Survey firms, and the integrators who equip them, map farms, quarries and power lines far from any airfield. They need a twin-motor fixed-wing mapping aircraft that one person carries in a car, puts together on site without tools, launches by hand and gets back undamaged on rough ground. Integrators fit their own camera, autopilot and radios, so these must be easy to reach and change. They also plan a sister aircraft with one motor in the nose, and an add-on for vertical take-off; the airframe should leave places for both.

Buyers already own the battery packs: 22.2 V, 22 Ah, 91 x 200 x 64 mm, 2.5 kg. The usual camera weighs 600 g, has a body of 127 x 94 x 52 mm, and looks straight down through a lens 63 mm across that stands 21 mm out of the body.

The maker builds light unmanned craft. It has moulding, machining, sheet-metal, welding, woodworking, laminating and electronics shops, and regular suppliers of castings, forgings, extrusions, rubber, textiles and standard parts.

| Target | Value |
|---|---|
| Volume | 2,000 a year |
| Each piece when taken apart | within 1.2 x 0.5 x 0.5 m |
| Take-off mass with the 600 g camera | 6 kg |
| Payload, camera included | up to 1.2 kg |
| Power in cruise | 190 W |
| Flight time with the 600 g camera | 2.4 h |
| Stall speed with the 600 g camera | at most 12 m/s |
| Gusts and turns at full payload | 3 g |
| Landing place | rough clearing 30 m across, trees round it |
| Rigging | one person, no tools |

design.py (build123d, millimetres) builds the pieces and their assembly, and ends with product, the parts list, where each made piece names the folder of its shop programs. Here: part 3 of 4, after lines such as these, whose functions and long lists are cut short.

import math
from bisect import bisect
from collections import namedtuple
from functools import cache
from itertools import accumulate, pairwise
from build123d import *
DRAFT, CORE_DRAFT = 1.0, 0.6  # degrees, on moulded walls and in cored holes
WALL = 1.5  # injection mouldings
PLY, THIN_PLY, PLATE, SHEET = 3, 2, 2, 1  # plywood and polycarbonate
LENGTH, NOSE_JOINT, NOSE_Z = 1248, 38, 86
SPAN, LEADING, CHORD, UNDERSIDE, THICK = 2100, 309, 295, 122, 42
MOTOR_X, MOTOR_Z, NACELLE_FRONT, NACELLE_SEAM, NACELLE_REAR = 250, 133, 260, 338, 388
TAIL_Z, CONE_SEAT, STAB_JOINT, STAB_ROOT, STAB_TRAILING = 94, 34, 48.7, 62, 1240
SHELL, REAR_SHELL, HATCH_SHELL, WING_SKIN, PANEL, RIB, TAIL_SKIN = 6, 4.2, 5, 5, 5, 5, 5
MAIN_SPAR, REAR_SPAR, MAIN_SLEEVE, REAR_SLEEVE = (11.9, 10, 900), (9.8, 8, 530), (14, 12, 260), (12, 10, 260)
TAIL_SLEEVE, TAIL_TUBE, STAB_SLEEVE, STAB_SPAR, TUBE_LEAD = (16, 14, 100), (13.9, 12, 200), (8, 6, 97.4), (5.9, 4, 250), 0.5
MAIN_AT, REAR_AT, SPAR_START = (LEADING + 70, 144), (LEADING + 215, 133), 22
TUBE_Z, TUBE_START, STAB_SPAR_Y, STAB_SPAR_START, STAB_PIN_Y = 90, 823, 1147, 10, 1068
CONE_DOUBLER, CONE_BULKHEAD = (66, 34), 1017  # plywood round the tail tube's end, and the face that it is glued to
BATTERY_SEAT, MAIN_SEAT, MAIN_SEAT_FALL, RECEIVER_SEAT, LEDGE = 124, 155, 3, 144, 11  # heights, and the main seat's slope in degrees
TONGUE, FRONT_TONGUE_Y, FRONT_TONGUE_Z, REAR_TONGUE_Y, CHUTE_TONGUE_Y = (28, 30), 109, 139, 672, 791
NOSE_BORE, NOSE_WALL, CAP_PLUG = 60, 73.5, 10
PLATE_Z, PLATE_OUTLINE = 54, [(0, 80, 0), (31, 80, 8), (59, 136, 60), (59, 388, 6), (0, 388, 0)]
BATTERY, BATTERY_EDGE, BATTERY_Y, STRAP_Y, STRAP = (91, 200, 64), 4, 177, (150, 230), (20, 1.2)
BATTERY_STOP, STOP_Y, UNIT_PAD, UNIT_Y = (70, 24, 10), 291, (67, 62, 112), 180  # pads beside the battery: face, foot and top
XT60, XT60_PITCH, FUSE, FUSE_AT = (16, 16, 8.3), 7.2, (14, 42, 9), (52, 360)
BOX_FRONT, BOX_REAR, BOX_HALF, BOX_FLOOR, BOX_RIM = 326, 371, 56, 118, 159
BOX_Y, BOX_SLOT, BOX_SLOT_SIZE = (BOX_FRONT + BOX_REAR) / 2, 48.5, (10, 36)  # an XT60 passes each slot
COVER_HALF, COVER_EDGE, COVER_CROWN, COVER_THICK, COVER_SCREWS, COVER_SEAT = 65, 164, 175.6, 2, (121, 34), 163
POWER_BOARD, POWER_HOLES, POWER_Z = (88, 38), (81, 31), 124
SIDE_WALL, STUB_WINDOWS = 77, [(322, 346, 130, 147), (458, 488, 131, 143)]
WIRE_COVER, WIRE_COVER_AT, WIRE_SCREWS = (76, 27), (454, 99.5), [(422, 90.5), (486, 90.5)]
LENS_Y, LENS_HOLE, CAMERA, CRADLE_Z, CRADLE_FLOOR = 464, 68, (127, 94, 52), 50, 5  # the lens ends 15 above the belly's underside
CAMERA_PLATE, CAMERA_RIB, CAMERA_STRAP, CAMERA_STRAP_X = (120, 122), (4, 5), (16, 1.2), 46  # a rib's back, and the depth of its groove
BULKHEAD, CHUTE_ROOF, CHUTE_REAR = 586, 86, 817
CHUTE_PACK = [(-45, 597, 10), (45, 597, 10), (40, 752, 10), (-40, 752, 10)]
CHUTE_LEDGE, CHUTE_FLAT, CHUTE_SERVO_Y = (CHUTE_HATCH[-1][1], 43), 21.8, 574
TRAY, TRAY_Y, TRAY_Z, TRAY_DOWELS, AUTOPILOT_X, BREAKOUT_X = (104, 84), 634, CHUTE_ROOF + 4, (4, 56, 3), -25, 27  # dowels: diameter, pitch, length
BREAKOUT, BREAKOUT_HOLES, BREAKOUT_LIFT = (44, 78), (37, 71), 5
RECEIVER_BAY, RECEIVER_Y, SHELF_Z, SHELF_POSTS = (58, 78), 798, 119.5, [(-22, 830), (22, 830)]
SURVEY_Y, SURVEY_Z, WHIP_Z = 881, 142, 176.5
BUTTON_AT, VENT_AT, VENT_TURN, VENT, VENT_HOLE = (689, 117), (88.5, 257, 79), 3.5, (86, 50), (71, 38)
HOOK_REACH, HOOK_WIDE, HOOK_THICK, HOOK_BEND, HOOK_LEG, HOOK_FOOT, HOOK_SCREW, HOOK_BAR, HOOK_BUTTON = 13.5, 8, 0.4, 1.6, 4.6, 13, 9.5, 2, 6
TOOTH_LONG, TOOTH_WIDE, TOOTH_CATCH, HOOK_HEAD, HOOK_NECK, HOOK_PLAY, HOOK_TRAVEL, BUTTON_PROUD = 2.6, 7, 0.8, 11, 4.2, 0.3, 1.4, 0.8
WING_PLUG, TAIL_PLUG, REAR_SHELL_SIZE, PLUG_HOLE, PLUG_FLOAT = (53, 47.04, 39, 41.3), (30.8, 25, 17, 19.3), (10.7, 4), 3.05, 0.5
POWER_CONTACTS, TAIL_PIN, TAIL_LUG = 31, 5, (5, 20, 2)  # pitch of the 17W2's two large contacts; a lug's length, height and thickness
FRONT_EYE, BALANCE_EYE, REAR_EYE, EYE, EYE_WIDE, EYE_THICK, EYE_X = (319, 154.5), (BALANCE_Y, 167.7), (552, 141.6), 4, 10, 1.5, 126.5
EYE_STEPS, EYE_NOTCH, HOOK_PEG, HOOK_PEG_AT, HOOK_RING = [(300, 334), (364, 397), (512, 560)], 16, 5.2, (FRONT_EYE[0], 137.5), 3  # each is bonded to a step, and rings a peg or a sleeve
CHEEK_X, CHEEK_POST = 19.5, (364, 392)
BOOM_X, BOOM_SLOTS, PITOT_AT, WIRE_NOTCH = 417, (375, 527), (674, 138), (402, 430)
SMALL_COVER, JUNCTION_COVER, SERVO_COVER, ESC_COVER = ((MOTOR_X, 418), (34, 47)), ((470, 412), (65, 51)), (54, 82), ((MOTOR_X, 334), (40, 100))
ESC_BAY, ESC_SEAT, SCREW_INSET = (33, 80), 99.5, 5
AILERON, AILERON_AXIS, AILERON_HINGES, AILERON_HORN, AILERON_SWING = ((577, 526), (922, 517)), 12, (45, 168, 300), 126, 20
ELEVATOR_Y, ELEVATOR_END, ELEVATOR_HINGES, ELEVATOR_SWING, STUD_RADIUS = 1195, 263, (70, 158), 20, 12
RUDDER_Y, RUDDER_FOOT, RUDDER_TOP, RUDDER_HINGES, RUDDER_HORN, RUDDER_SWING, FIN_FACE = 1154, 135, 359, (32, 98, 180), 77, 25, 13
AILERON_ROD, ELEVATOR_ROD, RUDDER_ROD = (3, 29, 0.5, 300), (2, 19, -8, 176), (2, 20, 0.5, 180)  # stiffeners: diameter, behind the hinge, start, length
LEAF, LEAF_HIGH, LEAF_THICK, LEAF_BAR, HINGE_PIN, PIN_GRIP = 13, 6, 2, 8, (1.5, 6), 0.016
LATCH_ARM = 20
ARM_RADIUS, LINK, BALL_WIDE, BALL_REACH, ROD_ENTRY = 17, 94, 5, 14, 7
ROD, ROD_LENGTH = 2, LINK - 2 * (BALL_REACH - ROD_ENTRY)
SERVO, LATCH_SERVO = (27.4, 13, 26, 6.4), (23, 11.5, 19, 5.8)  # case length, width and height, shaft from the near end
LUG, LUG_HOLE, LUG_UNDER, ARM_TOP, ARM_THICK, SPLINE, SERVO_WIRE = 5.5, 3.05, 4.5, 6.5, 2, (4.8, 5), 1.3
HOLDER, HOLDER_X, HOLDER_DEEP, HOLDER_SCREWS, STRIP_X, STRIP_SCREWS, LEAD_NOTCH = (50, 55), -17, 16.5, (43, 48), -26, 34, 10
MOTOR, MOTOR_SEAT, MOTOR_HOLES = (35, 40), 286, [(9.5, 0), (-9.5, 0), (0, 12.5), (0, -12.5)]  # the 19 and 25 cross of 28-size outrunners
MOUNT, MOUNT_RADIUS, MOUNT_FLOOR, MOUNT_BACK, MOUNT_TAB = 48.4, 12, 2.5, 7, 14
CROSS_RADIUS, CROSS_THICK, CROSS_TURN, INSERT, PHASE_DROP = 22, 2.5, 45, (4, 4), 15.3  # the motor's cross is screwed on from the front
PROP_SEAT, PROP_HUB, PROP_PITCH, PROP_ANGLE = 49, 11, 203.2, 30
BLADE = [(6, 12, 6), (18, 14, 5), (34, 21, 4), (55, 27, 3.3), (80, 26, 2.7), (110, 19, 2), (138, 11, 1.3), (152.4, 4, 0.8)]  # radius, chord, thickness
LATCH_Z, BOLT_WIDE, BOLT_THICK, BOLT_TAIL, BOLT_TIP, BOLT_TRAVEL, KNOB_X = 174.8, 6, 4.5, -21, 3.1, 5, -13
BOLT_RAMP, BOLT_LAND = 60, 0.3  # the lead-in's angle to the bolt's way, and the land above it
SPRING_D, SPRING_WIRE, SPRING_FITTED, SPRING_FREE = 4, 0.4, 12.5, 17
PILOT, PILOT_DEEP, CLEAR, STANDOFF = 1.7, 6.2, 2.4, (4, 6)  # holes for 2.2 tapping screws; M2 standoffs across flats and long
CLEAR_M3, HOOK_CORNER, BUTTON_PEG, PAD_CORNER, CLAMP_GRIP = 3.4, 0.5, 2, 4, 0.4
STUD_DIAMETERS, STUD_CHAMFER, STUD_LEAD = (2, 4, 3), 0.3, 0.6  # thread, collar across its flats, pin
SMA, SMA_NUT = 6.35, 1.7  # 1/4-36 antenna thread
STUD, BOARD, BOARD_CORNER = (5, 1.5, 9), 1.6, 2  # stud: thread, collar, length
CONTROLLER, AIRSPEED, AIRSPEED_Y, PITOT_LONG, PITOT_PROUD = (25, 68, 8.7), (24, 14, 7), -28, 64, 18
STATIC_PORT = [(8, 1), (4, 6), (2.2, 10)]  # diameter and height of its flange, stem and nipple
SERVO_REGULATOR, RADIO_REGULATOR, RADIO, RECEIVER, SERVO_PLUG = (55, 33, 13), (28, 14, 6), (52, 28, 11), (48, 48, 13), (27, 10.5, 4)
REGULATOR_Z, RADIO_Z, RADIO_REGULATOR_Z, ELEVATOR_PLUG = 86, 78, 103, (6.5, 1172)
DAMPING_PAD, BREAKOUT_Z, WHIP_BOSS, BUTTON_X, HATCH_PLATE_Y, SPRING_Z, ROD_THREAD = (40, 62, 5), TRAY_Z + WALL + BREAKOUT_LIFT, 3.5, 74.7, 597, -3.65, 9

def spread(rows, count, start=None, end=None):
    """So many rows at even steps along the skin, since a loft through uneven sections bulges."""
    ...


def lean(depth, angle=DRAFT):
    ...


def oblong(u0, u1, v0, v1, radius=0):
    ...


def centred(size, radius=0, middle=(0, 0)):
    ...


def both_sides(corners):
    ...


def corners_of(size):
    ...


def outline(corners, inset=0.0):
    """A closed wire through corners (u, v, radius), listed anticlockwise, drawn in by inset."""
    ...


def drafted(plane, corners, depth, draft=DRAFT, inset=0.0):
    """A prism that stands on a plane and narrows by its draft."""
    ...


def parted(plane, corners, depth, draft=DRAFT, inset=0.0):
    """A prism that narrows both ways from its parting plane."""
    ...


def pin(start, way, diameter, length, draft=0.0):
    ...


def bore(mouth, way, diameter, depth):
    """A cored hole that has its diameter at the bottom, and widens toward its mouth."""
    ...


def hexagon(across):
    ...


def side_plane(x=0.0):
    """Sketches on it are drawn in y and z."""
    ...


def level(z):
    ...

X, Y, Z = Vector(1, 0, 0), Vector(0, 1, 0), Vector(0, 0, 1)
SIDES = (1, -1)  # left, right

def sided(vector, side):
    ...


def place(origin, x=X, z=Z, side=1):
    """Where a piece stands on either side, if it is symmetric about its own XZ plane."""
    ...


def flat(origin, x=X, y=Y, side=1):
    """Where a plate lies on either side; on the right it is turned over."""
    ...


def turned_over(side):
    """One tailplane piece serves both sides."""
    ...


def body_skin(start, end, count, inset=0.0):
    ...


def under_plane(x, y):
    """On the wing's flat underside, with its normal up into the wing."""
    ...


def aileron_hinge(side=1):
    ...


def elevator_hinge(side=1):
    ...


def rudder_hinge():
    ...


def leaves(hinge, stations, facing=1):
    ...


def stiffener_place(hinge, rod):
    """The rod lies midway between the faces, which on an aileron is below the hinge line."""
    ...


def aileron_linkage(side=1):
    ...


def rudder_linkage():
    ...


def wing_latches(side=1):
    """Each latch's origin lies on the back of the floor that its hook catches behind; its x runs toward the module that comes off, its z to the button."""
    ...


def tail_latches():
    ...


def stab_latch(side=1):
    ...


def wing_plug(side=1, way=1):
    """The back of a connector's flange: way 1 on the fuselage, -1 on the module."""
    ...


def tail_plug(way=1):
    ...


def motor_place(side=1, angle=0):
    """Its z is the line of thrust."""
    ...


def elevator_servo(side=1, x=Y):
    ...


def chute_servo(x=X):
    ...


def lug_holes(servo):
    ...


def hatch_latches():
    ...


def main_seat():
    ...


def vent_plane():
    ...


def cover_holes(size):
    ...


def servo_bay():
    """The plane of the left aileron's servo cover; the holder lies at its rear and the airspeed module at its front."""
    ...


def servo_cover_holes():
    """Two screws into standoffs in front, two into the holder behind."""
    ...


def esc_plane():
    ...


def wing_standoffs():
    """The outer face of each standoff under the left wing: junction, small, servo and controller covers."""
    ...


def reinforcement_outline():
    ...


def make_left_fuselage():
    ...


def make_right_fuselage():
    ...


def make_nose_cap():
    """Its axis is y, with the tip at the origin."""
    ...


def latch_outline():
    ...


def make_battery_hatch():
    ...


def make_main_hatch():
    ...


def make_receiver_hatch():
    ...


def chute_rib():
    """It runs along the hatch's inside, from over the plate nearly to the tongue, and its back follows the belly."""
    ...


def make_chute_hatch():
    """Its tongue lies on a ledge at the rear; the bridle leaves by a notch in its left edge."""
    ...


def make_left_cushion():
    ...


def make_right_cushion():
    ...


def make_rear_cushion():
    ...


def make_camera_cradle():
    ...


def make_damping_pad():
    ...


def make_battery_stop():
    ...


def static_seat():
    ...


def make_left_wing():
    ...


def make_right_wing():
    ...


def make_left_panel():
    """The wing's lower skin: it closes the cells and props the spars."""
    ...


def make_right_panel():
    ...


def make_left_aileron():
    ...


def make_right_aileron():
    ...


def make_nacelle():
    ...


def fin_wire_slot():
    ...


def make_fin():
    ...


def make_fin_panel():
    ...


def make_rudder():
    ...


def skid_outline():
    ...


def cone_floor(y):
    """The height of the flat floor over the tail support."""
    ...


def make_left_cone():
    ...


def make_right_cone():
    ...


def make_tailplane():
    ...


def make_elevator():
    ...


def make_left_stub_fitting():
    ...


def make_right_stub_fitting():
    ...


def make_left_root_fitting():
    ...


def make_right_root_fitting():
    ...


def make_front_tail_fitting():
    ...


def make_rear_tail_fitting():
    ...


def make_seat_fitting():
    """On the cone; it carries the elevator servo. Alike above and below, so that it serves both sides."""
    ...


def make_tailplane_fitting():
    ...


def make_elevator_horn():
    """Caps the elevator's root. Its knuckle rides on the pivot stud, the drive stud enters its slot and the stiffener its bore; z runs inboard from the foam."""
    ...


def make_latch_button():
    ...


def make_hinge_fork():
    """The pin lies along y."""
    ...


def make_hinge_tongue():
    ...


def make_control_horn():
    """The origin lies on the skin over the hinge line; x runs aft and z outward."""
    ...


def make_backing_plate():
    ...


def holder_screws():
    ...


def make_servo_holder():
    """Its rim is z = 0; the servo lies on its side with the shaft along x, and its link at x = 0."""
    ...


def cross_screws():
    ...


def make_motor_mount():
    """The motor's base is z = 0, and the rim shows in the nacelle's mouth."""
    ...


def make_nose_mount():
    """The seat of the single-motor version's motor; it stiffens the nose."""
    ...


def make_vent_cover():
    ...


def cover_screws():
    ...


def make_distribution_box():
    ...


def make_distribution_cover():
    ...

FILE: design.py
def make_latch_housing():
    """Its top face is z = 0, and the bolt shoots along x."""
    with BuildPart() as housing:
        add(drafted(level(0), latch_outline(), -WALL))
        add(drafted(level(-WALL), oblong(-35, -0.3, -4.7, 4.7), -5, DRAFT))
        add(drafted(level(-WALL), oblong(BOLT_TAIL - SPRING_FITTED, 2, -BOLT_WIDE / 2 - 0.15, BOLT_WIDE / 2 + 0.15), -6, -DRAFT), mode=Mode.SUBTRACT)
        add(drafted(level(1), oblong(KNOB_X - BOLT_TRAVEL - 2, KNOB_X + 2, -1.75, 1.75), -3, 0), mode=Mode.SUBTRACT)
    return housing.part


def make_latch_bolt():
    top = -WALL - 0.15
    with BuildPart() as bolt:
        with BuildSketch(level(top)):
            with Locations(((BOLT_TAIL + BOLT_TIP) / 2, 0)):
                Rectangle(BOLT_TIP - BOLT_TAIL, BOLT_WIDE)
        extrude(amount=-BOLT_THICK, taper=DRAFT)
        split(bisect_by=Plane((BOLT_TIP, 0, top - BOLT_LAND), z_dir=(lean(1, BOLT_RAMP), 0, -1)), keep=Keep.BOTTOM)  # lead-in
        add(drafted(level(0), centred((4.05, 3.05), 0, (KNOB_X, 0)), -7, 0), mode=Mode.SUBTRACT)
    return bolt.part


def make_latch_knob():
    with BuildPart() as knob:
        add(drafted(level(0.15), centred((11, 8), 2, (KNOB_X, 0)), WALL))
        add(drafted(level(1), centred((4, 8), 1, (KNOB_X, 0)), 8, 2, 0.2))
        add(drafted(level(0.5), centred((4, 3), 0, (KNOB_X, 0)), -6, 0))
    return knob.part


def make_latch_spring():
    """The room that its coils take up, as fitted."""
    with BuildPart() as spring:
        with BuildSketch():
            Circle(SPRING_D / 2)
            Circle(SPRING_D / 2 - SPRING_WIRE, mode=Mode.SUBTRACT)
        extrude(amount=SPRING_FITTED)
    return spring.part


def make_avionics_tray():
    with BuildPart() as tray:
        with BuildSketch():
            RectangleRounded(*TRAY, 4)
            with Locations((BREAKOUT_X, 0)):
                RectangleRounded(28, 58, 4, mode=Mode.SUBTRACT)
            with Locations((AUTOPILOT_X, 0)):
                RectangleRounded(22, 44, 4, mode=Mode.SUBTRACT)
        extrude(amount=WALL)
        add([pin((BREAKOUT_X + x, y, WALL), Z, 5.2, BREAKOUT_LIFT, DRAFT) for x, y in corners_of(BREAKOUT_HOLES)])
        add([pin((0, way * TRAY_DOWELS[1] / 2, 0), -Z, TRAY_DOWELS[0], TRAY_DOWELS[2], 3) for way in SIDES])
        add([bore((BREAKOUT_X + x, y, WALL + BREAKOUT_LIFT), -Z, PILOT, WALL + BREAKOUT_LIFT) for x, y in corners_of(BREAKOUT_HOLES)], mode=Mode.SUBTRACT)
    return tray.part


def make_tail_support():
    with BuildPart() as support:
        add(parted(side_plane(), skid_outline(), 2))
    return support.part


# ---------------------------------------------------------------- plates: each lies about its middle plane

def plate(thickness, corners, holes=(), windows=()):
    """holes: u, v, diameter; windows: lists of corners."""
    with BuildPart() as sheet:
        with BuildSketch():
            add(Face(outline(corners)))
            for u, v, diameter in holes:
                with Locations((u, v)):
                    Circle(diameter / 2, mode=Mode.SUBTRACT)
            for window in windows:
                add(Face(outline(window)), mode=Mode.SUBTRACT)
        extrude(amount=thickness / 2, both=True)
    return sheet.part

def make_battery_plate():
    slots = [centred((4, STRAP[0] + 2), 1.5, (u * (BATTERY[0] / 2 + 1), y)) for u in SIDES for y in STRAP_Y]
    windows = [centred((32, 26), 4, (u * 20, y)) for u in SIDES for y in range(116, 270, 34)] + [centred((36, 68), 4, (u * 22, 344)) for u in SIDES]
    return plate(PLATE, both_sides(PLATE_OUTLINE), windows=slots + windows)


def make_reinforcement():
    y = MAIN_AT[0] + 2.5
    holes = [(*MAIN_AT, MAIN_SLEEVE[0] + 0.1), (*REAR_AT, REAR_SLEEVE[0] + 0.1)]
    return plate(PLATE, reinforcement_outline(), holes, [centred((17, 14), 3, (y, z)) for z in (63, 82, 101)] + [centred((26, 7), 3, (y, 122)) for y in (420, 452, 484)])


def make_wire_cover():
    return plate(SHEET, centred(WIRE_COVER, 3, WIRE_COVER_AT), [(*spot, CLEAR) for spot in WIRE_SCREWS])


def make_small_cover():
    return plate(SHEET, centred(SMALL_COVER[1], 4), [(*spot, CLEAR) for spot in cover_holes(SMALL_COVER[1])])


def make_junction_cover():
    return plate(SHEET, centred(JUNCTION_COVER[1], 4), [(*spot, CLEAR) for spot in cover_holes(JUNCTION_COVER[1])])


def make_controller_cover():
    vents = [centred((22, 4), 1.8, (0, y)) for y in (-34, -26, -18, 18, 26, 34)]
    return plate(SHEET, centred(ESC_COVER[1], 4), [(*spot, CLEAR) for spot in cover_holes((ESC_BAY[0], ESC_COVER[1][1]))], vents)


def arm_slot(y):
    return oblong(-HOLDER_X - 8, -HOLDER_X + 4.5, y - 12.5, y + 12.5, 3)


def make_aileron_servo_cover():
    shaft = servo_bay().to_local_coords(aileron_linkage().shaft).Y
    return plate(SHEET, centred(SERVO_COVER, 4), [(*spot, CLEAR) for spot in servo_cover_holes()], [arm_slot(shaft)])


def make_rudder_servo_cover():
    return plate(SHEET, centred(HOLDER, 3), [(*spot, CLEAR) for spot in corners_of(HOLDER_SCREWS)], [arm_slot(SERVO[3] - SERVO[0] / 2)])


def make_clamp_strip():
    return plate(WALL, centred((9, STRIP_SCREWS + 8), 3), [(0, v * STRIP_SCREWS / 2, CLEAR) for v in SIDES])


def make_hatch_tongue():
    return plate(WALL, centred(TONGUE, 5))


def make_receiver_frame():
    half, front, rear = RECEIVER_BAY[0] / 2 - 0.5, RECEIVER_Y - RECEIVER_BAY[1] / 2 + 0.5, RECEIVER_Y + RECEIVER_BAY[1] / 2 - 0.5
    corners = [(-9, front - 12, 3), (9, front - 12, 3), (9, front, 2), (half, front, 6), (half, rear, 6), (-half, rear, 6), (-half, front, 6), (-9, front, 2)]
    return plate(WALL, corners, [(*post, CLEAR) for post in SHELF_POSTS], [centred((42, 56), 6, (0, RECEIVER_Y - 5))])


def make_antenna_plate():
    return plate(PLATE, centred((33.6, 33.6), 3), [(0, 0, SMA + 0.25)])


def make_nacelle_cheek():
    """Drawn in y and z. Its tab enters the motor mount, and its post cradles the main spar."""
    (spar_y, spar_z), radius, back = MAIN_AT, MAIN_SPAR[0] / 2 + 0.05, MOTOR_SEAT + MOUNT_BACK
    (front, rear), tab = CHEEK_POST, back - MOUNT_FLOOR
    corners = [(tab, MOTOR_Z - MOUNT_TAB / 2, 0), (back, MOTOR_Z - MOUNT_TAB / 2, 0), (back, 113, 0), (spar_y, 113, 4), (rear, 121, 0), (rear, spar_z, 0), (front, spar_z, 0), (front, 121.5, 1),
               (322, 124, 20), (307, 130, 10), (303, 153, 3), (back, 153, 0), (back, MOTOR_Z + MOUNT_TAB / 2, 0), (tab, MOTOR_Z + MOUNT_TAB / 2, 0)]
    return plate(PLY, corners, [(spar_y, spar_z, 2 * radius)])


def make_nose_plate():
    return plate(PLY, centred((76, 70), 26), [(0, 0, 14), *[(x, y, 16) for x, y in corners_of((32, 30))]])


def make_tail_doubler():
    return plate(PLY, oblong(-44, 44, -30, 14, 6), [(0, 0, TAIL_SLEEVE[0] + 0.1)], [centred((22, 28), 4, (u * 26, -8)) for u in SIDES])


def make_cone_doubler():
    """It takes the load of the tail tube's end, and spreads it over the cone's bulkhead."""
    return plate(PLY, centred(CONE_DOUBLER, 8), [(0, 0, TAIL_TUBE[0] + 0.1)], [centred((13, 18), 4, (u * 20, 0)) for u in SIDES])


def make_receiver_shelf():
    return plate(PLY, centred((66, 84), 4, (0, RECEIVER_Y)), [(*post, CLEAR) for post in SHELF_POSTS], [centred((26, 30), 4, (0, RECEIVER_Y - 8)), centred((20, 10), 4, (0, RECEIVER_Y + 30))])


def make_servo_seat():
    length, wide, _, shaft = LATCH_SERVO
    return plate(PLY, centred((64, 24), 3), [(*spot, CLEAR) for spot in lug_holes(LATCH_SERVO)], [oblong(shaft - length - 0.2, shaft + 0.2, -wide / 2 - 0.2, wide / 2 + 0.2)])


def make_camera_plate():
    """The cradle is glued on it, and its ends lie in grooves; the straps pass under it."""
    slots = [centred((CAMERA_STRAP[0] + 2, 3), 1, spot) for spot in corners_of((2 * CAMERA_STRAP_X, CAMERA[1] + 12.6))]
    windows = [centred((16, 30), 4, spot) for spot in corners_of((2 * CAMERA_STRAP_X - 2, 52))]
    return plate(PLY, centred(CAMERA_PLATE, 4), [(0, 0, LENS_HOLE)], slots + windows)


def make_hatch_plate():
    return plate(THIN_PLY, centred((28, 26), 4))


# ---------------------------------------------------------------- steel

def hook_eye():
    return oblong(-HOOK_PLAY, TOOTH_LONG + HOOK_PLAY, -TOOTH_WIDE / 2 - HOOK_PLAY, TOOTH_WIDE / 2 + HOOK_PLAY, HOOK_PLAY)


def hook_outline(heel):
    """A wide head round the eye, on a narrower leg."""
    head, leg = HOOK_HEAD / 2, HOOK_WIDE / 2
    side = [(-HOOK_PLAY - HOOK_BAR, head), (HOOK_NECK, head), (HOOK_NECK + head - leg, leg), (heel, leg)]
    return [(x, way * y, HOOK_CORNER) for way in (-1, 1) for x, y in side[::-way]]


def make_latch_hook():
    """Drawn in its latch's frame: a foot, and a springy leg whose eye drops over the tooth, so that a pull runs along the leg and can't lift it."""
    t, tip = HOOK_THICK, -HOOK_PLAY - HOOK_BAR
    with BuildPart() as hook:
        with BuildSketch(Plane.XZ):
            with BuildLine():
                for inset in (0, t):
                    FilletPolyline((tip, -HOOK_LEG - inset), (HOOK_REACH - inset, -HOOK_LEG - inset), (HOOK_REACH - inset, -HOOK_FOOT), radius=HOOK_BEND + t - inset)
                Line((tip, -HOOK_LEG), (tip, -HOOK_LEG - t))
                Line((HOOK_REACH - t, -HOOK_FOOT), (HOOK_REACH, -HOOK_FOOT))
            make_face()
        extrude(amount=HOOK_HEAD, both=True)
        add(drafted(level(0), hook_outline(HOOK_REACH + 2), -HOOK_FOOT - 1, 0), mode=Mode.INTERSECT)
        fillet(hook.edges().filter_by(Axis.X).group_by(Axis.Z)[0], HOOK_CORNER)
        add([pin((HOOK_REACH - 1, 0, -HOOK_SCREW), X, CLEAR, 2), pin((HOOK_BUTTON, 0, -HOOK_LEG - 1), Z, BUTTON_PEG, 2), drafted(level(-HOOK_LEG - 1), hook_eye(), 2, 0)], mode=Mode.SUBTRACT)
    return hook.part


def chute_hook_flats():
    """Outline and holes of the front, the balance and the rear hook, in y and z."""
    def eye(y, z):
        half = EYE_WIDE / 2
        return [(y + half, z + half, half - 0.1), (y - half, z + half, half - 0.1)]
    (peg_y, peg_z), (main_y, main_z), (rear_y, rear_z), half = HOOK_PEG_AT, MAIN_AT, REAR_AT, EYE_WIDE / 2
    ring, middle, rear = MAIN_SLEEVE[0] / 2 + HOOK_RING, BALANCE_EYE[0], REAR_EYE[0]
    outlines = [[(peg_y - half, peg_z - HOOK_PEG / 2 - HOOK_RING, half - 0.1), (peg_y + half, peg_z - HOOK_PEG / 2 - HOOK_RING, half - 0.1), *eye(*FRONT_EYE)],
                [(main_y - ring, main_z - ring, 9), (main_y + ring - 2, main_z - ring, 9), (middle + half, main_z + 4, 9), *eye(*BALANCE_EYE), (middle - half, main_z + ring, 3), (main_y - ring, main_z + ring, 9)],
                [(rear_y - 9, rear_z - 9, 8), (rear_y + 8, rear_z - 9, 20), (rear + half, rear_z - 7, 6), *eye(*REAR_EYE), (rear - half, rear_z + 1, 1.5), (rear_y + 4, rear_z + 8.5, 6), (rear_y - 9, rear_z + 8.5, 8)]]
    rings = [(*HOOK_PEG_AT, HOOK_PEG + 0.1), (*MAIN_AT, MAIN_SLEEVE[0] + 0.1), (*REAR_AT, REAR_SLEEVE[0] + 0.1)]
    return [(corners, [hole, (*at, EYE)]) for corners, hole, at in zip(outlines, rings, (FRONT_EYE, BALANCE_EYE, REAR_EYE))]


def make_front_chute_hook():
    return plate(EYE_THICK, *chute_hook_flats()[0])


def make_balance_hook():
    return plate(EYE_THICK, *chute_hook_flats()[1])


def make_rear_chute_hook():
    return plate(EYE_THICK, *chute_hook_flats()[2])


def make_push_rod():
    with BuildPart() as rod:
        Cylinder(ROD / 2, ROD_LENGTH, align=(Align.CENTER, Align.CENTER, Align.MIN))
    return rod.part


def make_drive_stud():
    """M2 below z = 0, a hexagon collar, and the pin that enters the elevator horn. One drives the elevator; one holds the arm on the servo's shaft, and is the elevator's pivot."""
    (thread, collar, length), (screw, _, peg) = STUD, (diameter / 2 for diameter in STUD_DIAMETERS)
    with BuildPart() as stud:
        with BuildSketch(Plane.XZ):
            Polygon((0, -thread), (screw - STUD_CHAMFER, -thread), (screw, STUD_CHAMFER - thread), (screw, 0), (peg, 0), (peg, length - STUD_LEAD), (peg - STUD_LEAD, length), (0, length), align=None)
        revolve(axis=Axis.Z)
        add(drafted(level(0), hexagon(STUD_DIAMETERS[1]), collar, 0))
    return stud.part


# ---------------------------------------------------------------- boards

def board(size, holes):
    with BuildPart() as laminate:
        with BuildSketch():
            RectangleRounded(*size, BOARD_CORNER)
            with Locations(*corners_of(holes)):
                Circle(CLEAR / 2, mode=Mode.SUBTRACT)
        extrude(amount=BOARD)
    return laminate.part


def make_power_board():
    return board(POWER_BOARD, POWER_HOLES)


def make_breakout_board():
    return board(BREAKOUT, BREAKOUT_HOLES)


# ---------------------------------------------------------------- bought parts

def turned(*points):
    """A solid of revolution about z, from points of radius and height."""
    with BuildPart() as solid:
        with BuildSketch(Plane.XZ):
            Polygon(*points, align=None)
        revolve(axis=Axis.Z)
    return solid.part


def block(size, radius, edge=0.0):
    with BuildPart() as solid:
        with BuildSketch():
            RectangleRounded(*size[:2], radius)
        extrude(amount=size[2])
        if edge:
            fillet(solid.faces().sort_by(Axis.Z)[-1].edges(), edge)
    return solid.part


def make_tube(size, plugged=False):
    """A tube that foam is moulded round has its end stopped with resin, drawn as part of it."""
    diameter, bore, length = size
    with BuildPart() as tube:
        add(pin((0, 0, 0), Z, diameter, length))
        if bore:
            add(pin((0, 0, 0), Z, bore, length - 5 * plugged), mode=Mode.SUBTRACT)
    return tube.part


def make_spar(size, plugged=False):
    """The end that enters a sleeve is chamfered."""
    with BuildPart() as spar:
        add(make_tube(size, plugged))
        chamfer(spar.faces().sort_by(Axis.Z)[0].outer_wire().edges(), TUBE_LEAD)
    return spar.part


def make_sleeve(size):
    with BuildPart() as sleeve:
        add(make_tube(size))
        chamfer([edge for end in sleeve.faces().filter_by(Axis.Z) for edge in end.inner_wires()[0].edges()], TUBE_LEAD)
    return sleeve.part


def make_pan_screw(diameter, length, head, high, point):
    with BuildPart() as screw:
        add(turned((0, -length), (0.2 if point > 1 else diameter / 2 - point, -length), (diameter / 2, point - length), (diameter / 2, 0), (head / 2, 0), (head / 2, high / 2), (head / 3, high), (0, high)))
        with BuildSketch(level(high)):
            Rectangle(head / 2, 0.5)
            Rectangle(0.5, head / 2)
        extrude(amount=-high / 2, mode=Mode.SUBTRACT)
    return screw.part


def make_tapping_screw(length):
    return make_pan_screw(2.2, length, 4.2, 1.83, 1.76)


def make_cap_screw(diameter, length, head, key):
    with BuildPart() as screw:
        add(turned((0, -length), (diameter * 0.38, -length), (diameter / 2, diameter * 0.12 - length), (diameter / 2, 0), (head / 2, 0), (head / 2, diameter), (0, diameter)))
        add(drafted(level(diameter), hexagon(key), -diameter * 0.55, 0), mode=Mode.SUBTRACT)
    return screw.part


def make_flat_screw(diameter, length, head, key):
    with BuildPart() as screw:
        add(turned((0, -length), (diameter * 0.4, -length), (diameter / 2, diameter * 0.1 - length), (diameter / 2, (diameter - head) / 2), (head / 2, 0), (0, 0)))
        add(drafted(level(0), hexagon(key), -diameter * 0.4, 0), mode=Mode.SUBTRACT)
    return screw.part


def make_insert():
    return turned((1.5, 0), (INSERT[0] / 2, 0), (INSERT[0] / 2, -INSERT[1]), (1.5, -INSERT[1]))


def make_locknut(diameter, across, body, high):
    with BuildPart() as nut:
        add(drafted(level(0), hexagon(across), body, 0))
        add(pin((0, 0, body), Z, across * 0.94, high - body, 20))
        Hole(diameter / 2)
    return nut.part


def make_standoff(length):
    with BuildPart() as standoff:
        add(drafted(level(0), hexagon(STANDOFF[0]), length, 0))
        Hole(1)
    return standoff.part


def make_ball():
    with BuildPart() as ball:
        Sphere(2.4)
        Cylinder(1.6, BALL_WIDE)
        Hole(1.03)
    return ball.part


def make_ball_socket():
    with BuildPart() as socket:
        Cylinder(3.4, 2.6)
        add(Solid.make_cone(1.3, 2.1, 3, Plane((2.6, 0, 0), z_dir=X)))
        add(pin((5.6, 0, 0), X, 4.2, BALL_REACH - 5.6))
        Sphere(2.45, mode=Mode.SUBTRACT)
        add(pin((BALL_REACH, 0, 0), -X, 2, ROD_ENTRY + 1), mode=Mode.SUBTRACT)
    return socket.part


def make_servo_case(size):
    """The shaft is z, the top of the case z = 0, and its long end lies toward -x."""
    length, wide, high, shaft = size
    with BuildPart() as case:
        with BuildSketch():
            with Locations((shaft - length / 2, 0)):
                RectangleRounded(length, wide, 0.8)
        extrude(amount=-high)
        with BuildSketch(level(-LUG_UNDER)):
            with Locations((shaft - length / 2, 0)):
                RectangleRounded(length + 2 * LUG, wide, 0.8)
            with Locations(*lug_holes(size)):
                Circle(CLEAR / 2, mode=Mode.SUBTRACT)
        extrude(amount=2)
        with BuildSketch():
            Circle(wide / 2 - 0.8)
            with Locations((-wide / 2, 0)):
                Circle(2.8)
        extrude(amount=1.5)
        add(pin((0, 0, -4), Z, SPLINE[0] + 0.1, 6), mode=Mode.SUBTRACT)
    return case.part


def make_servo_output():
    """The splined shaft, tapped for the screw that holds the arm."""
    return turned((0, -3.95), (SPLINE[0] / 2, -3.95), (SPLINE[0] / 2, SPLINE[1]), (1, SPLINE[1]), (1, -1), (0, -1))


def make_servo_arm(radius):
    with BuildPart() as arm:
        add(pin((0, 0, 2), Z, 7.4, ARM_TOP - 2))
        with BuildSketch(level(ARM_TOP)):
            Polygon((0, -3.4), (radius, -2.5), (radius, 2.5), (0, 3.4), align=None)
            with Locations((radius, 0)):
                Circle(2.5)
                Circle(1.03, mode=Mode.SUBTRACT)
        extrude(amount=-ARM_THICK)
        add([pin((0, 0, 0), Z, *SPLINE), pin((0, 0, 0), Z, 2.2, 8)], mode=Mode.SUBTRACT)
    return arm.part


def make_motor_stator():
    """Base, bearing tube and twelve wound teeth."""
    with BuildPart() as stator:
        add(turned((4.2, 0), (15.5, 0), (MOTOR[0] / 2, 3), (MOTOR[0] / 2, 6), (6.5, 6), (6.5, 33), (2.55, 33), (2.55, 2), (4.2, 2)))
        with BuildSketch(level(10)):
            Circle(8)
            with PolarLocations(10.5, 12):
                Rectangle(6.6, 3.8)
            with PolarLocations(13.3, 12):
                Rectangle(1.2, 6)
            Circle(6, mode=Mode.SUBTRACT)
        extrude(amount=20)
        add([pin((x, y, 0), Z, 3, 6) for x, y in MOTOR_HOLES], mode=Mode.SUBTRACT)
    return stator.part


def make_motor_rotor():
    """Bell with its magnets, shaft, and the M6 propeller adapter."""
    radius, high = MOTOR[0] / 2, MOTOR[1]
    with BuildPart() as rotor:
        add(turned((0, 0.5), (3.8, 0.5), (3.8, 1.9), (2.5, 1.9), (2.5, 33.1), (4, 33.1), (4, 36.5), (14.4, 35), (14.4, 8.5), (16.3, 8.5), (16.3, 6.6), (radius, 6.6), (radius, high - 3), (radius - 3, high),
                   (9, high), (9, high + 2.5), (5.5, high + 3), (5.5, PROP_SEAT - 3), (9, PROP_SEAT - 2), (9, PROP_SEAT), (3, PROP_SEAT), (3, PROP_SEAT + PROP_HUB + 8), (0, PROP_SEAT + PROP_HUB + 8)))
        with BuildSketch(level(high)):
            with PolarLocations(11.8, 6):
                SlotOverall(8, 4, rotation=90)
        extrude(amount=-5.5, mode=Mode.SUBTRACT)
    return rotor.part


def make_motor_cross():
    """The motor stands on z = 0, and is screwed to it from behind."""
    with BuildPart() as cross:
        with BuildSketch():
            Circle(8)
            with PolarLocations(8.5, 4):
                SlotOverall(17, 8.6)
            with PolarLocations(CROSS_RADIUS - 4, 4):
                SlotOverall(14.6, 6.6)
            with PolarLocations(CROSS_RADIUS, 4):
                Circle(CLEAR_M3 / 2, mode=Mode.SUBTRACT)
            Circle(4.5, mode=Mode.SUBTRACT)
        extrude(amount=-CROSS_THICK)
        with Locations(*[Pos(x, y, -CROSS_THICK) * Rot(180, 0, 0) for x, y in MOTOR_HOLES]):
            CounterSinkHole(1.6, 3.36, CROSS_THICK, 90)
    return cross.part


def make_spinner_nut():
    with BuildPart() as nut:
        with BuildSketch(Plane.XZ):
            with BuildLine():
                Polyline((0, 14), (0, 9.5), (3, 9.5), (3, 0), (8, 0), (8, 1.5), (6.2, 2.5))
                Spline((6.2, 2.5), (5, 9), (0, 14), tangents=[(0, 1), (-1, 0.3)])
            make_face()
        revolve(axis=Axis.Z)
        add(pin((0, -8, 11), Y, 1.5, 16), mode=Mode.SUBTRACT)  # for a tommy bar
    return nut.part


def make_propeller(hand):
    """Thrust is +z; hand 1 turns right-handed about it."""
    def section(radius, chord, thick):
        pitch = min(math.atan(PROP_PITCH / (2 * math.pi * radius)), math.asin(min(1, (PROP_HUB - 2) / chord)))
        back = Vector(0, -hand * math.cos(pitch), -math.sin(pitch))
        up = Vector(0, -hand * math.sin(pitch), math.cos(pitch))
        shape = [(math.cos(k * math.pi / 5) / 2 + 0.05, math.sin(k * math.pi / 5) * (0.5 - 0.12 * math.cos(k * math.pi / 5))) for k in range(10)]
        return Wire([Edge.make_spline([Vector(radius, 0, PROP_HUB / 2) + back * (u * chord) + up * (v * thick) for u, v in shape], periodic=True)])
    blade = Solid.make_loft([section(*row) for row in spread(BLADE, 12)])
    with BuildPart() as propeller:
        add(pin((0, 0, 0), Z, 20, PROP_HUB))
        with PolarLocations(0, 2):
            add(blade)
        Hole(3.03)
    return propeller.part


def make_dsub(size, male):
    """The back of the flange is z = 0, and it mates toward +z."""
    flange, pitch, shell, rear = size
    with BuildPart() as plug:
        with BuildSketch():
            RectangleRounded(flange, 12.5, 1)
            with GridLocations(pitch, 0, 2, 1):
                Circle(PLUG_HOLE / 2, mode=Mode.SUBTRACT)
        extrude(amount=0.8)
        add(drafted(level(0), centred((rear, REAR_SHELL_SIZE[0]), 2), -REAR_SHELL_SIZE[1], 0))
        low, high = (shell / 2, shell / 2 - 1.4) if male else (shell / 2 - 1.4, shell / 2)
        dee = [(-low, -4.1, 2), (low, -4.1, 2), (high, 4.1, 2), (-high, 4.1, 2)]
        add(drafted(level(0.8), dee, 6, 0, -0.5 if male else 0.1))
        if male:
            add(drafted(level(1.2), dee, 6, 0), mode=Mode.SUBTRACT)
        rows = (5, 4) if size is TAIL_PLUG else (8, 7)
        add([pin(((k - (count - 1) / 2) * 2.77, y, -4), -Z, 1.4, 2.5) for count, y in zip(rows, (1.4, -1.4)) for k in range(count)])  # solder cups
        if size is WING_PLUG:
            add([pin((way * POWER_CONTACTS / 2, 0, -4), -Z, 5.4, 2.5) for way in SIDES])
    return plug.part


def make_sma_socket():
    with BuildPart() as socket:
        add([drafted(level(0), hexagon(8), -2, 0), pin((0, 0, 0), Z, SMA, 10), pin((0, 0, -2), -Z, 4, 6)])
    return socket.part


def make_sma_nut():
    with BuildPart() as nut:
        add(drafted(level(0), hexagon(8), SMA_NUT, 0))
        Hole(SMA / 2)
    return nut.part


def make_xt60(male):
    """It lies on z = 0, and mates at x = 0; its leads leave toward -x."""
    long, wide, high = XT60
    with BuildPart() as plug:
        add(drafted(side_plane(), oblong(-wide / 2, wide / 2, 0, high, 1.5), -long if male else -long / 2, 0))
        add(drafted(side_plane(), oblong(-wide / 2, wide / 2, 0, high, 1.5), -7.6 if male else 7.5, 0, 1 if male else 1.05), mode=Mode.SUBTRACT if male else Mode.ADD)
    return plug.part


def make_whip_antenna():
    return turned((SMA / 2, 0), (6.5, 0), (6.5, 18), (5.6, 20), (6.2, 24), (6.2, 50), (3.6, 167), (2.2, 170), (0, 170), (0, 8), (SMA / 2, 8))


def make_survey_antenna():
    return turned((SMA / 2, 0), (13.5, 0), (13.5, 51), (12, 53), (0, 53), (0, 9), (SMA / 2, 9))


def make_pitot_tube():
    """It takes the total pressure only: so near the leading edge the static pressure is false."""
    return turned((0.6, 0), (1.2, 0), (2, 3), (2, PITOT_LONG - 7), (1.1, PITOT_LONG - 7), (1.1, PITOT_LONG), (0.6, PITOT_LONG))


def make_static_port():
    """Its flange lies flush with the wing's underside, at z = 0."""
    (flange, thick), (stem, high), (nipple, end) = STATIC_PORT
    return turned((0.5, 0), (flange / 2, 0), (flange / 2, thick), (stem / 2, thick), (stem / 2, high), (nipple / 2, high), (nipple / 2, end), (0.5, end))


def make_safety_button():
    return turned((0, -14), (3.5, -14), (3.5, 0), (4.5, 0), (4.5, 1.2), (2.5, 1.2), (2.5, 3), (0, 3))


def make_battery(room=0.0):
    with BuildPart() as pack:
        Box(*(size + 2 * room for size in BATTERY), align=(Align.CENTER, Align.CENTER, Align.MIN))
        fillet(pack.edges(), BATTERY_EDGE + room)
    return pack.part


def strap_round(loop, size):
    wide, thick = size
    with BuildPart() as strap:
        with BuildSketch(Plane.XZ):
            add(Face(outline(loop, -thick), [outline(loop)]))
        extrude(amount=wide / 2, both=True)
    return strap.part


def make_battery_strap():
    """Round the battery and under its plate."""
    return strap_round(both_sides([(BATTERY[0] / 2, -PLATE, 0.5), (BATTERY[0] / 2, BATTERY[2], BATTERY_EDGE)]), STRAP)


def make_camera_strap():
    """Over the camera, down past its cradle and under the plate."""
    half = CAMERA[1] / 2
    return strap_round(both_sides([(half + 5, -PLY, 0.5), (half + 5, CRADLE_FLOOR + 12, 5), (half - 0.3, CRADLE_FLOOR + CAMERA[2], 3)]), CAMERA_STRAP)


def make_camera():
    """It looks down; the front of its body is z = 0."""
    with BuildPart() as camera:
        add(block(CAMERA, 6, 3))
        add(turned((0, -19), (22, -19), (22, -21), (29, -21), (30.5, -19), (30.5, -4), (31.5, -4), (31.5, 0), (0, 0)))
        add(drafted(level(CAMERA[2]), centred((76, 52), 2, (8, 6)), -1, 0), mode=Mode.SUBTRACT)  # screen
    return camera.part


def make_autopilot():
    with BuildPart() as autopilot:
        add(block((44, 68, 15), 4, 1.5))
        with BuildSketch(level(15)):
            with GridLocations(26, 13, 2, 4):
                Rectangle(11, 4.5)
        extrude(amount=-4, mode=Mode.SUBTRACT)  # sockets
    return autopilot.part


def make_parachute():
    """The folded canopy in its bag, on the hatch and over its rib."""
    with BuildPart() as pack:
        add(drafted(level(CHUTE_ROOF - 1), CHUTE_PACK, -70, 0))
        fillet(pack.faces().sort_by(Axis.Z)[-1].edges(), 8)
        add(body_skin(575, 815, 10, HATCH_SHELL), mode=Mode.INTERSECT)
        add(chute_rib(), mode=Mode.SUBTRACT)
    return pack.part


if __name__ == "__main__":
    flip = Rot(180, 0, 0)
    links = [aileron_linkage(1), aileron_linkage(-1), rudder_linkage()]
    hinges = [*(leaf for side in SIDES for leaf in leaves(aileron_hinge(side), AILERON_HINGES, -1)), *(leaf for side in SIDES for leaf in leaves(elevator_hinge(side), ELEVATOR_HINGES)),
              *leaves(rudder_hinge(), RUDDER_HINGES)]
    latches = [*wing_latches(1), *wing_latches(-1), *tail_latches(), stab_latch(1), stab_latch(-1)]
    plugs = [(wing_plug(side, way), WING_PLUG) for way in (1, -1) for side in SIDES] + [(tail_plug(way), TAIL_PLUG) for way in (1, -1)]
    standoffs = [place(seat.origin, seat.x_dir, seat.z_dir, side) for side in SIDES for seat in wing_standoffs()]
    standoffs += [place((SIDE_WALL, *spot), Y, X, side) for side in SIDES for spot in WIRE_SCREWS]
    servos = [*(link.servo for link in links), elevator_servo(1), elevator_servo(-1)]
    lying = lambda plane, side: flat(plane.origin + plane.z_dir * SHEET / 2, plane.x_dir, plane.y_dir, side)
    spanwise = lambda x, spot, side=1: place((x, *spot), Y, X, side)
    strip_z, battery_floor = SERVO[1] - HOLDER_DEEP - CLAMP_GRIP, PLATE_Z + PLATE
    junction, rudder_wire = under_plane(*JUNCTION_COVER[0]), fin_wire_slot().center().Y
    # The servos' plugs lie on the junction covers, in the fin's slot, and on the cone's floor, from where the elevator servos' leads draw them out
    plug_floor = Plane((ELEVATOR_PLUG[0], ELEVATOR_PLUG[1], cone_floor(ELEVATOR_PLUG[1]) + lean(ELEVATOR_PLUG[0] + 1, DRAFT / 2)), x_dir=(0, 1, cone_floor(1) - cone_floor(0)),
                       z_dir=Vector(1, 0, lean(1, DRAFT / 2)).cross(Vector(0, 1, cone_floor(1) - cone_floor(0))))
    servo_plugs = [*(place(junction.from_local_coords((0, 5, SHEET)), junction.x_dir, junction.z_dir, side) for side in SIDES), place((-SERVO_PLUG[1] / 2, rudder_wire - SERVO_PLUG[2] / 2, 150), Z, Y),
                   *(place(plug_floor.origin, plug_floor.x_dir, plug_floor.z_dir, side) for side in SIDES)]

    fork, tongue, hinge_pin = make_hinge_fork(), make_hinge_tongue(), make_tube((HINGE_PIN[0], HINGE_PIN[0] / 2, HINGE_PIN[1]))
    tapping, long_tapping = make_tapping_screw(6.5), make_tapping_screw(13)
    cover_screw, link_screw, small_nut = make_pan_screw(2, 6, 4, 1.6, 0.24), make_cap_screw(2, 10, 3.8, 1.5), make_locknut(2, 4, 1.6, 2.2)
    cross, cross_screw, motor_screw, insert = make_motor_cross(), make_cap_screw(3, 6, 5.5, 2.5), make_flat_screw(3, 6, 6.72, 2), make_insert()
    standoff, post, ball, ball_socket, push_rod = make_standoff(STANDOFF[1]), make_standoff(20), make_ball(), make_ball_socket(), make_push_rod()
    servo_case, servo_output, servo_arm, drive_arm = make_servo_case(SERVO), make_servo_output(), make_servo_arm(ARM_RADIUS), make_servo_arm(STUD_RADIUS)
    holder, strip, horn, backing, stud = make_servo_holder(), make_clamp_strip(), make_control_horn(), make_backing_plate(), make_drive_stud()
    latch_hook, latch_button, front_hook, balance_hook, rear_hook = make_latch_hook(), make_latch_button(), make_front_chute_hook(), make_balance_hook(), make_rear_chute_hook()
    housing, bolt, knob, spring, hatch_tongue = make_latch_housing(), make_latch_bolt(), make_latch_knob(), make_latch_spring(), make_hatch_tongue()
    nacelle, cheek, mount, stator, rotor, spinner = make_nacelle(), make_nacelle_cheek(), make_motor_mount(), make_motor_stator(), make_motor_rotor(), make_spinner_nut()
    tailplane, elevator, seat_fitting, tailplane_fitting, elevator_horn = make_tailplane(), make_elevator(), make_seat_fitting(), make_tailplane_fitting(), make_elevator_horn()
    reinforcement, wire_cover, strap, sma_socket, sma_nut = make_reinforcement(), make_wire_cover(), make_battery_strap(), make_sma_socket(), make_sma_nut()
    small_cover, junction_cover, servo_cover, controller_cover = make_small_cover(), make_junction_cover(), make_aileron_servo_cover(), make_controller_cover()
    main_spar, rear_spar, stab_spar = make_spar(MAIN_SPAR), make_spar(REAR_SPAR), make_spar(STAB_SPAR, plugged=True)
    camera_strap, fuse, servo_plug, static_port = make_camera_strap(), block(FUSE, 3, 1.5), block(SERVO_PLUG, 0.5), make_static_port()
    aileron_rod, elevator_rod, rudder_rod = (make_tube((rod[0], 0, rod[3])) for rod in (AILERON_ROD, ELEVATOR_ROD, RUDDER_ROD))
    wing_socket, wing_pins, controller, airspeed, pitot = make_dsub(WING_PLUG, False), make_dsub(WING_PLUG, True), block(CONTROLLER, 2, 2), block(AIRSPEED, 1, 1), make_pitot_tube()

    assembly = Compound(children=[
        # Fuselage
        make_left_fuselage(),  # Left fuselage half-1
        make_right_fuselage(),  # Right fuselage half-1
        Pos(0, 0, NOSE_Z) * make_nose_cap(),  # Nose cap-1
        place((0, NOSE_WALL, NOSE_Z), X, -Y) * make_nose_mount(),  # Nose motor mount-1
        flat((0, NOSE_WALL + PLY / 2, NOSE_Z), X, Z) * make_nose_plate(),  # Nose plate-1
        Location(vent_plane()) * make_vent_cover(),  # Nose controller cover-1
        make_left_cushion(),  # Left cushion-1
        make_right_cushion(),  # Right cushion-1
        make_rear_cushion(),  # Rear cushion-1
        *[flat((SIDE_WALL - PLATE / 2, 0, 0), Y, Z, side) * reinforcement for side in SIDES],  # Sleeve reinforcement
        *[flat((SIDE_WALL - SHEET / 2, 0, 0), Y, Z, side) * wire_cover for side in SIDES],  # Wire cover
        *[flat((EYE_X + EYE_THICK / 2, 0, 0), Y, Z, side) * front_hook for side in SIDES],  # Front parachute hook
        *[flat((EYE_X + EYE_THICK / 2, 0, 0), Y, Z, side) * balance_hook for side in SIDES],  # Balance hook
        *[flat((EYE_X + EYE_THICK / 2, 0, 0), Y, Z, side) * rear_hook for side in SIDES],  # Rear parachute hook
        spanwise(-MAIN_SLEEVE[2] / 2, MAIN_AT) * make_sleeve(MAIN_SLEEVE),  # Main sleeve-1
        spanwise(-REAR_SLEEVE[2] / 2, REAR_AT) * make_sleeve(REAR_SLEEVE),  # Rear sleeve-1
        make_left_stub_fitting(),  # Left stub fitting-1
        make_right_stub_fitting(),  # Right stub fitting-1
        make_front_tail_fitting(),  # Front tail fitting-1
        place((0, CHUTE_REAR, TUBE_Z), X, Y) * make_sleeve(TAIL_SLEEVE),  # Tail sleeve-1
        flat((0, CHUTE_REAR + PLY / 2, TUBE_Z), X, Z) * make_tail_doubler(),  # Tail doubler-1
        # Hatches
        make_battery_hatch(),  # Battery hatch-1
        make_main_hatch(),  # Main hatch-1
        make_receiver_hatch(),  # Receiver hatch-1
        Pos(0, FRONT_TONGUE_Y, FRONT_TONGUE_Z - WALL / 2) * hatch_tongue,  # Hatch tongue-1
        Location(main_seat()) * Pos(0, REAR_TONGUE_Y - BOX_REAR, -WALL / 2) * hatch_tongue,  # Hatch tongue-2
        Pos(0, CHUTE_TONGUE_Y, CHUTE_LEDGE[1] + WALL / 2) * hatch_tongue,  # Hatch tongue-3
        hatch_latches()[0] * housing,  # Battery latch housing-1
        hatch_latches()[1] * housing,  # Main latch housing-1
        *[at * bolt for at in hatch_latches()],  # Latch bolt
        *[at * knob for at in hatch_latches()],  # Latch knob
        *[at * Pos(BOLT_TAIL - SPRING_FITTED, 0, SPRING_Z) * Rot(0, 90, 0) * spring for at in hatch_latches()],  # Latch spring
        Pos(0, 0, RECEIVER_SEAT - WALL / 2) * make_receiver_frame(),  # Receiver hatch frame-1

        # Power
        Pos(0, 0, PLATE_Z + PLATE / 2) * make_battery_plate(),  # Battery plate-1
        Pos(0, BATTERY_Y, battery_floor) * make_battery(),  # Battery-1
        *[Pos(0, y, battery_floor) * strap for y in STRAP_Y],  # Battery strap
        Pos(0, STOP_Y, battery_floor) * make_battery_stop(),  # Battery stop-1
        Pos(0, STOP_Y, battery_floor + BATTERY_STOP[2]) * make_xt60(False),  # Battery socket-1
        Pos(0, STOP_Y, battery_floor + BATTERY_STOP[2]) * Rot(0, 0, 180) * make_xt60(True),  # Supply plug-1
        *[Pos(sided((*FUSE_AT, battery_floor), side)) * fuse for side in SIDES],  # Motor fuse
        make_distribution_box(),  # Distribution box-1
        make_distribution_cover(),  # Distribution cover-1
        *[Pos(x, y, COVER_SEAT + 1.2) * tapping for x, y in cover_screws()],  # Distribution cover screw
        Pos(0, BOX_Y, POWER_Z) * make_power_board(),  # Power board-1
        place((UNIT_PAD[0], UNIT_Y, REGULATOR_Z), Y, -X) * block(SERVO_REGULATOR, 2, 1.5),  # Servo regulator-1
        place((UNIT_PAD[0], UNIT_Y, RADIO_REGULATOR_Z), Y, -X, -1) * block(RADIO_REGULATOR, 1.5, 1.5),  # Telemetry regulator-1
        # Avionics and payload
        Pos(0, TRAY_Y, TRAY_Z) * make_avionics_tray(),  # Avionics tray-1
        Pos(AUTOPILOT_X, TRAY_Y, TRAY_Z + WALL) * make_damping_pad(),  # Damping pad-1
        Pos(AUTOPILOT_X, TRAY_Y, TRAY_Z + WALL + DAMPING_PAD[2]) * make_autopilot(),  # Autopilot-1
        Pos(BREAKOUT_X, TRAY_Y, BREAKOUT_Z) * make_breakout_board(),  # Breakout board-1
        *[Pos(x, BOX_Y + y, POWER_Z + BOARD) * tapping for x, y in corners_of(POWER_HOLES)],  # Board screw
        *[Pos(BREAKOUT_X + x, TRAY_Y + y, BREAKOUT_Z + BOARD) * tapping for x, y in corners_of(BREAKOUT_HOLES)],  # Board screw
        place((UNIT_PAD[0], UNIT_Y, RADIO_Z), Y, -X, -1) * block(RADIO, 2, 1),  # Telemetry radio-1
        Pos(0, BOX_Y, WHIP_Z - WHIP_BOSS) * sma_socket,  # Antenna socket-1
        Pos(0, BOX_Y, WHIP_Z) * sma_nut,  # Antenna nut-1
        Pos(0, BOX_Y, WHIP_Z + SMA_NUT) * make_whip_antenna(),  # Telemetry antenna-1
        Pos(0, SURVEY_Y, SURVEY_Z - PLATE / 2) * make_antenna_plate(),  # Antenna plate-1
        Pos(0, SURVEY_Y, SURVEY_Z - PLATE) * sma_socket,  # Antenna socket-2
        Pos(0, SURVEY_Y, SURVEY_Z) * sma_nut,  # Antenna nut-2
        Pos(0, SURVEY_Y, SURVEY_Z + SMA_NUT) * make_survey_antenna(),  # Survey antenna-1
        Pos(0, 0, SHELF_Z + PLY / 2) * make_receiver_shelf(),  # Receiver shelf-1
        Pos(0, RECEIVER_Y - 7, SHELF_Z + PLY) * block(RECEIVER, 8, 3),  # Satellite receiver-1
        *[Pos(*spot, SHELF_Z + PLY) * post for spot in SHELF_POSTS],  # Shelf post
        *[Pos(*spot, SHELF_Z) * flip * link_screw for spot in SHELF_POSTS],  # Shelf screw
        *[Pos(*spot, RECEIVER_SEAT) * cover_screw for spot in SHELF_POSTS],  # Receiver hatch screw
        place((BUTTON_X, *BUTTON_AT), Y, X, -1) * make_safety_button(),  # Safety button-1
        Pos(0, LENS_Y, CRADLE_Z - PLY / 2) * make_camera_plate(),  # Camera plate-1
        Pos(0, LENS_Y, CRADLE_Z) * make_camera_cradle(),  # Camera cradle-1
        Pos(0, LENS_Y, CRADLE_Z + CRADLE_FLOOR) * make_camera(),  # Camera-1
        *[Pos(side * CAMERA_STRAP_X, LENS_Y, CRADLE_Z) * Rot(0, 0, 90) * camera_strap for side in SIDES],  # Camera strap
        # Parachute
        make_chute_hatch(),  # Parachute hatch-1
        Pos(0, HATCH_PLATE_Y, CHUTE_FLAT - THIN_PLY / 2) * make_hatch_plate(),  # Parachute hatch plate-1
        make_parachute(),  # Parachute-1
        Pos(chute_servo().position + Z * (LUG_UNDER + PLY / 2)) * make_servo_seat(),  # Parachute servo seat-1
        chute_servo() * make_servo_case(LATCH_SERVO),  # Parachute servo case-1
        chute_servo() * servo_output,  # Parachute servo output-1
        *[chute_servo() * Pos(x, y, 2 - LUG_UNDER) * link_screw for x, y in lug_holes(LATCH_SERVO)],  # Parachute servo screw
        *[chute_servo() * Pos(x, y, -LUG_UNDER - PLY) * flip * small_nut for x, y in lug_holes(LATCH_SERVO)],  # Parachute servo nut
        chute_servo(Y) * make_servo_arm(LATCH_ARM),  # Parachute latch arm-1
        # Wings
        make_left_wing(),  # Left wing-1
        make_right_wing(),  # Right wing-1
        make_left_panel(),  # Left wing panel-1
        make_right_panel(),  # Right wing panel-1
        *[spanwise(SPAR_START, MAIN_AT, side) * main_spar for side in SIDES],  # Main spar
        *[spanwise(SPAR_START, REAR_AT, side) * rear_spar for side in SIDES],  # Rear spar
        make_left_root_fitting(),  # Left root fitting-1
        make_right_root_fitting(),  # Right root fitting-1
        make_left_aileron(),  # Left aileron-1
        make_right_aileron(),  # Right aileron-1
        *[stiffener_place(aileron_hinge(side), AILERON_ROD) * aileron_rod for side in SIDES],  # Aileron stiffener
        *[lying(under_plane(*JUNCTION_COVER[0]), side) * junction_cover for side in SIDES],  # Junction cover
        *[lying(under_plane(*SMALL_COVER[0]), side) * small_cover for side in SIDES],  # Small cover
        *[lying(servo_bay(), side) * servo_cover for side in SIDES],  # Aileron servo cover
        *[lying(esc_plane(), side) * controller_cover for side in SIDES],  # Controller cover
        *[at * standoff for at in standoffs],  # Standoff
        *[at * Pos(0, 0, -SHEET) * flip * cover_screw for at in standoffs],  # Cover screw
        *[place(servo_bay().from_local_coords((0, AIRSPEED_Y, SHEET)), servo_bay().x_dir, servo_bay().z_dir, side) * airspeed for side in SIDES],  # Airspeed sensor
        *[place((PITOT_AT[0], LEADING - PITOT_PROUD, PITOT_AT[1]), X, Y, side) * pitot for side in SIDES],  # Pitot tube
        *[place(static_seat().origin, static_seat().x_dir, static_seat().z_dir, side) * static_port for side in SIDES],  # Static port
        # Propulsion
        *[Pos(side * MOTOR_X, 0, 0) * nacelle for side in SIDES],  # Nacelle
        *[flat((side * MOTOR_X + u * CHEEK_X, 0, 0), Y, Z) * cheek for side in SIDES for u in SIDES],  # Nacelle cheek
        *[motor_place(side) * mount for side in SIDES],  # Motor mount
        *[motor_place(side, CROSS_TURN) * stator for side in SIDES],  # Motor stator
        *[motor_place(side) * rotor for side in SIDES],  # Motor rotor
        *[motor_place(side, CROSS_TURN) * cross for side in SIDES],  # Motor cross
        *[motor_place(side, CROSS_TURN) * Pos(x, y, -CROSS_THICK) * flip * motor_screw for side in SIDES for x, y in MOTOR_HOLES],  # Motor screw, thread lock
        *[motor_place(side) * Pos(x, y, -CROSS_THICK) * insert for side in SIDES for x, y in cross_screws()],  # Mount insert
        *[motor_place(side) * Pos(x, y) * cross_screw for side in SIDES for x, y in cross_screws()],  # Cross screw, thread lock
        motor_place(1, PROP_ANGLE) * Pos(0, 0, PROP_SEAT) * make_propeller(1),  # Left propeller-1
        motor_place(-1, PROP_ANGLE) * Pos(0, 0, PROP_SEAT) * make_propeller(-1),  # Right propeller-1
        *[motor_place(side) * Pos(0, 0, PROP_SEAT + PROP_HUB) * spinner for side in SIDES],  # Spinner nut
        *[place((*ESC_COVER[0], ESC_SEAT), X, Z, side) * controller for side in SIDES],  # Speed controller
        # Tail
        make_left_cone(),  # Left cone shell-1
        make_right_cone(),  # Right cone shell-1
        make_rear_tail_fitting(),  # Rear tail fitting-1
        place((0, TUBE_START, TUBE_Z), X, Y) * make_spar(TAIL_TUBE),  # Tail tube-1
        flat((0, CONE_BULKHEAD - PLY / 2, TUBE_Z), X, Z) * make_cone_doubler(),  # Cone doubler-1
        make_tail_support(),  # Tail support-1
        make_fin(),  # Fin-1
        make_fin_panel(),  # Fin panel-1
        make_rudder(),  # Rudder-1
        stiffener_place(rudder_hinge(), RUDDER_ROD) * rudder_rod,  # Rudder stiffener-1
        links[2].holder * Pos(HOLDER_X, 0, SHEET / 2) * make_rudder_servo_cover(),  # Rudder servo cover-1
        spanwise(-STAB_JOINT, (STAB_SPAR_Y, TAIL_Z)) * make_sleeve(STAB_SLEEVE),  # Tailplane sleeve-1
        *[turned_over(side) * seat_fitting for side in SIDES],  # Tailplane seat fitting
        *[turned_over(side) * tailplane for side in SIDES],  # Tailplane half
        *[turned_over(side) * tailplane_fitting for side in SIDES],  # Tailplane root fitting
        *[spanwise(STAB_SPAR_START, (STAB_SPAR_Y, TAIL_Z), side) * stab_spar for side in SIDES],  # Tailplane spar
        *[turned_over(side) * elevator for side in SIDES],  # Elevator
        *[stiffener_place(elevator_hinge(side), ELEVATOR_ROD) * elevator_rod for side in SIDES],  # Elevator stiffener
        *[place(elevator_hinge().origin, Y, -X, side) * elevator_horn for side in SIDES],  # Elevator horn
        # Servos and links: left aileron, right aileron, rudder, left elevator, right elevator
        *[at * servo_case for at in servos],  # Servo case
        *[at * servo_output for at in servos],  # Servo output
        *[at * servo_plug for at in servo_plugs],  # Servo connector
        *[link.arm * servo_arm for link in links],  # Servo arm
        *[at * drive_arm for at in servos[3:]],  # Elevator drive arm
        *[at * Pos(0, 0, ARM_TOP) * cover_screw for at in (*servos[:3], chute_servo())],  # Arm screw
        *[at * Pos(0, 0, ARM_TOP) * stud for at in servos[3:]],  # Pivot stud
        *[at * Pos(STUD_RADIUS, 0, ARM_TOP) * stud for at in servos[3:]],  # Drive stud
        *[at * Pos(x, y, 2 - LUG_UNDER) * tapping for at in servos[3:] for x, y in lug_holes(SERVO)],  # Servo screw
        *[link.holder * holder for link in links],  # Servo holder
        *[link.holder * Pos(STRIP_X, 0, strip_z + WALL / 2) * strip for link in links],  # Clamp strip
        *[link.holder * Pos(STRIP_X, v * STRIP_SCREWS / 2, strip_z + WALL) * tapping for link in links for v in SIDES],  # Clamp screw
        *[link.holder * Pos(x, y, SHEET) * tapping for link, aft in zip(links, ((-1,), (1,), SIDES)) for x, y in holder_screws() if math.copysign(1, y) in aft],  # Holder screw
        *[at * ball for link in links for at in link.balls],  # Link ball
        *[at * ball_socket for link in links for at in link.sockets],  # Link socket
        *[link.rod * push_rod for link in links],  # Push rod
        *[at * link_screw for link in links for at in link.screws],  # Link screw
        *[at * small_nut for link in links for at in link.nuts],  # Link nut
        *[at * Pos(STUD_RADIUS, 0, ARM_TOP - ARM_THICK) * flip * small_nut for at in servos[3:]],  # Link nut
        *[link.horn * horn for link in links],  # Control horn
        *[link.backing * backing for link in links],  # Horn backing plate
        *[link.horn_screw * long_tapping for link in links[:2]],  # Aileron horn screw
        links[2].horn_screw * tapping,  # Rudder horn screw-1
        # Hinges: ailerons, elevators, rudder
        *[at * fork for at in hinges],  # Hinge fork
        *[at * tongue for at in hinges],  # Hinge tongue
        *[at * Pos(0, HINGE_PIN[1] / 2, 0) * Rot(90, 0, 0) * hinge_pin for at in hinges],  # Hinge pin
        # Quick joints: wings, tail unit, tailplane halves
        *[at * latch_hook for at in latches],  # Latch hook
        *[at * Pos(HOOK_BUTTON, 0, -HOOK_LEG) * latch_button for at in latches],  # Release button
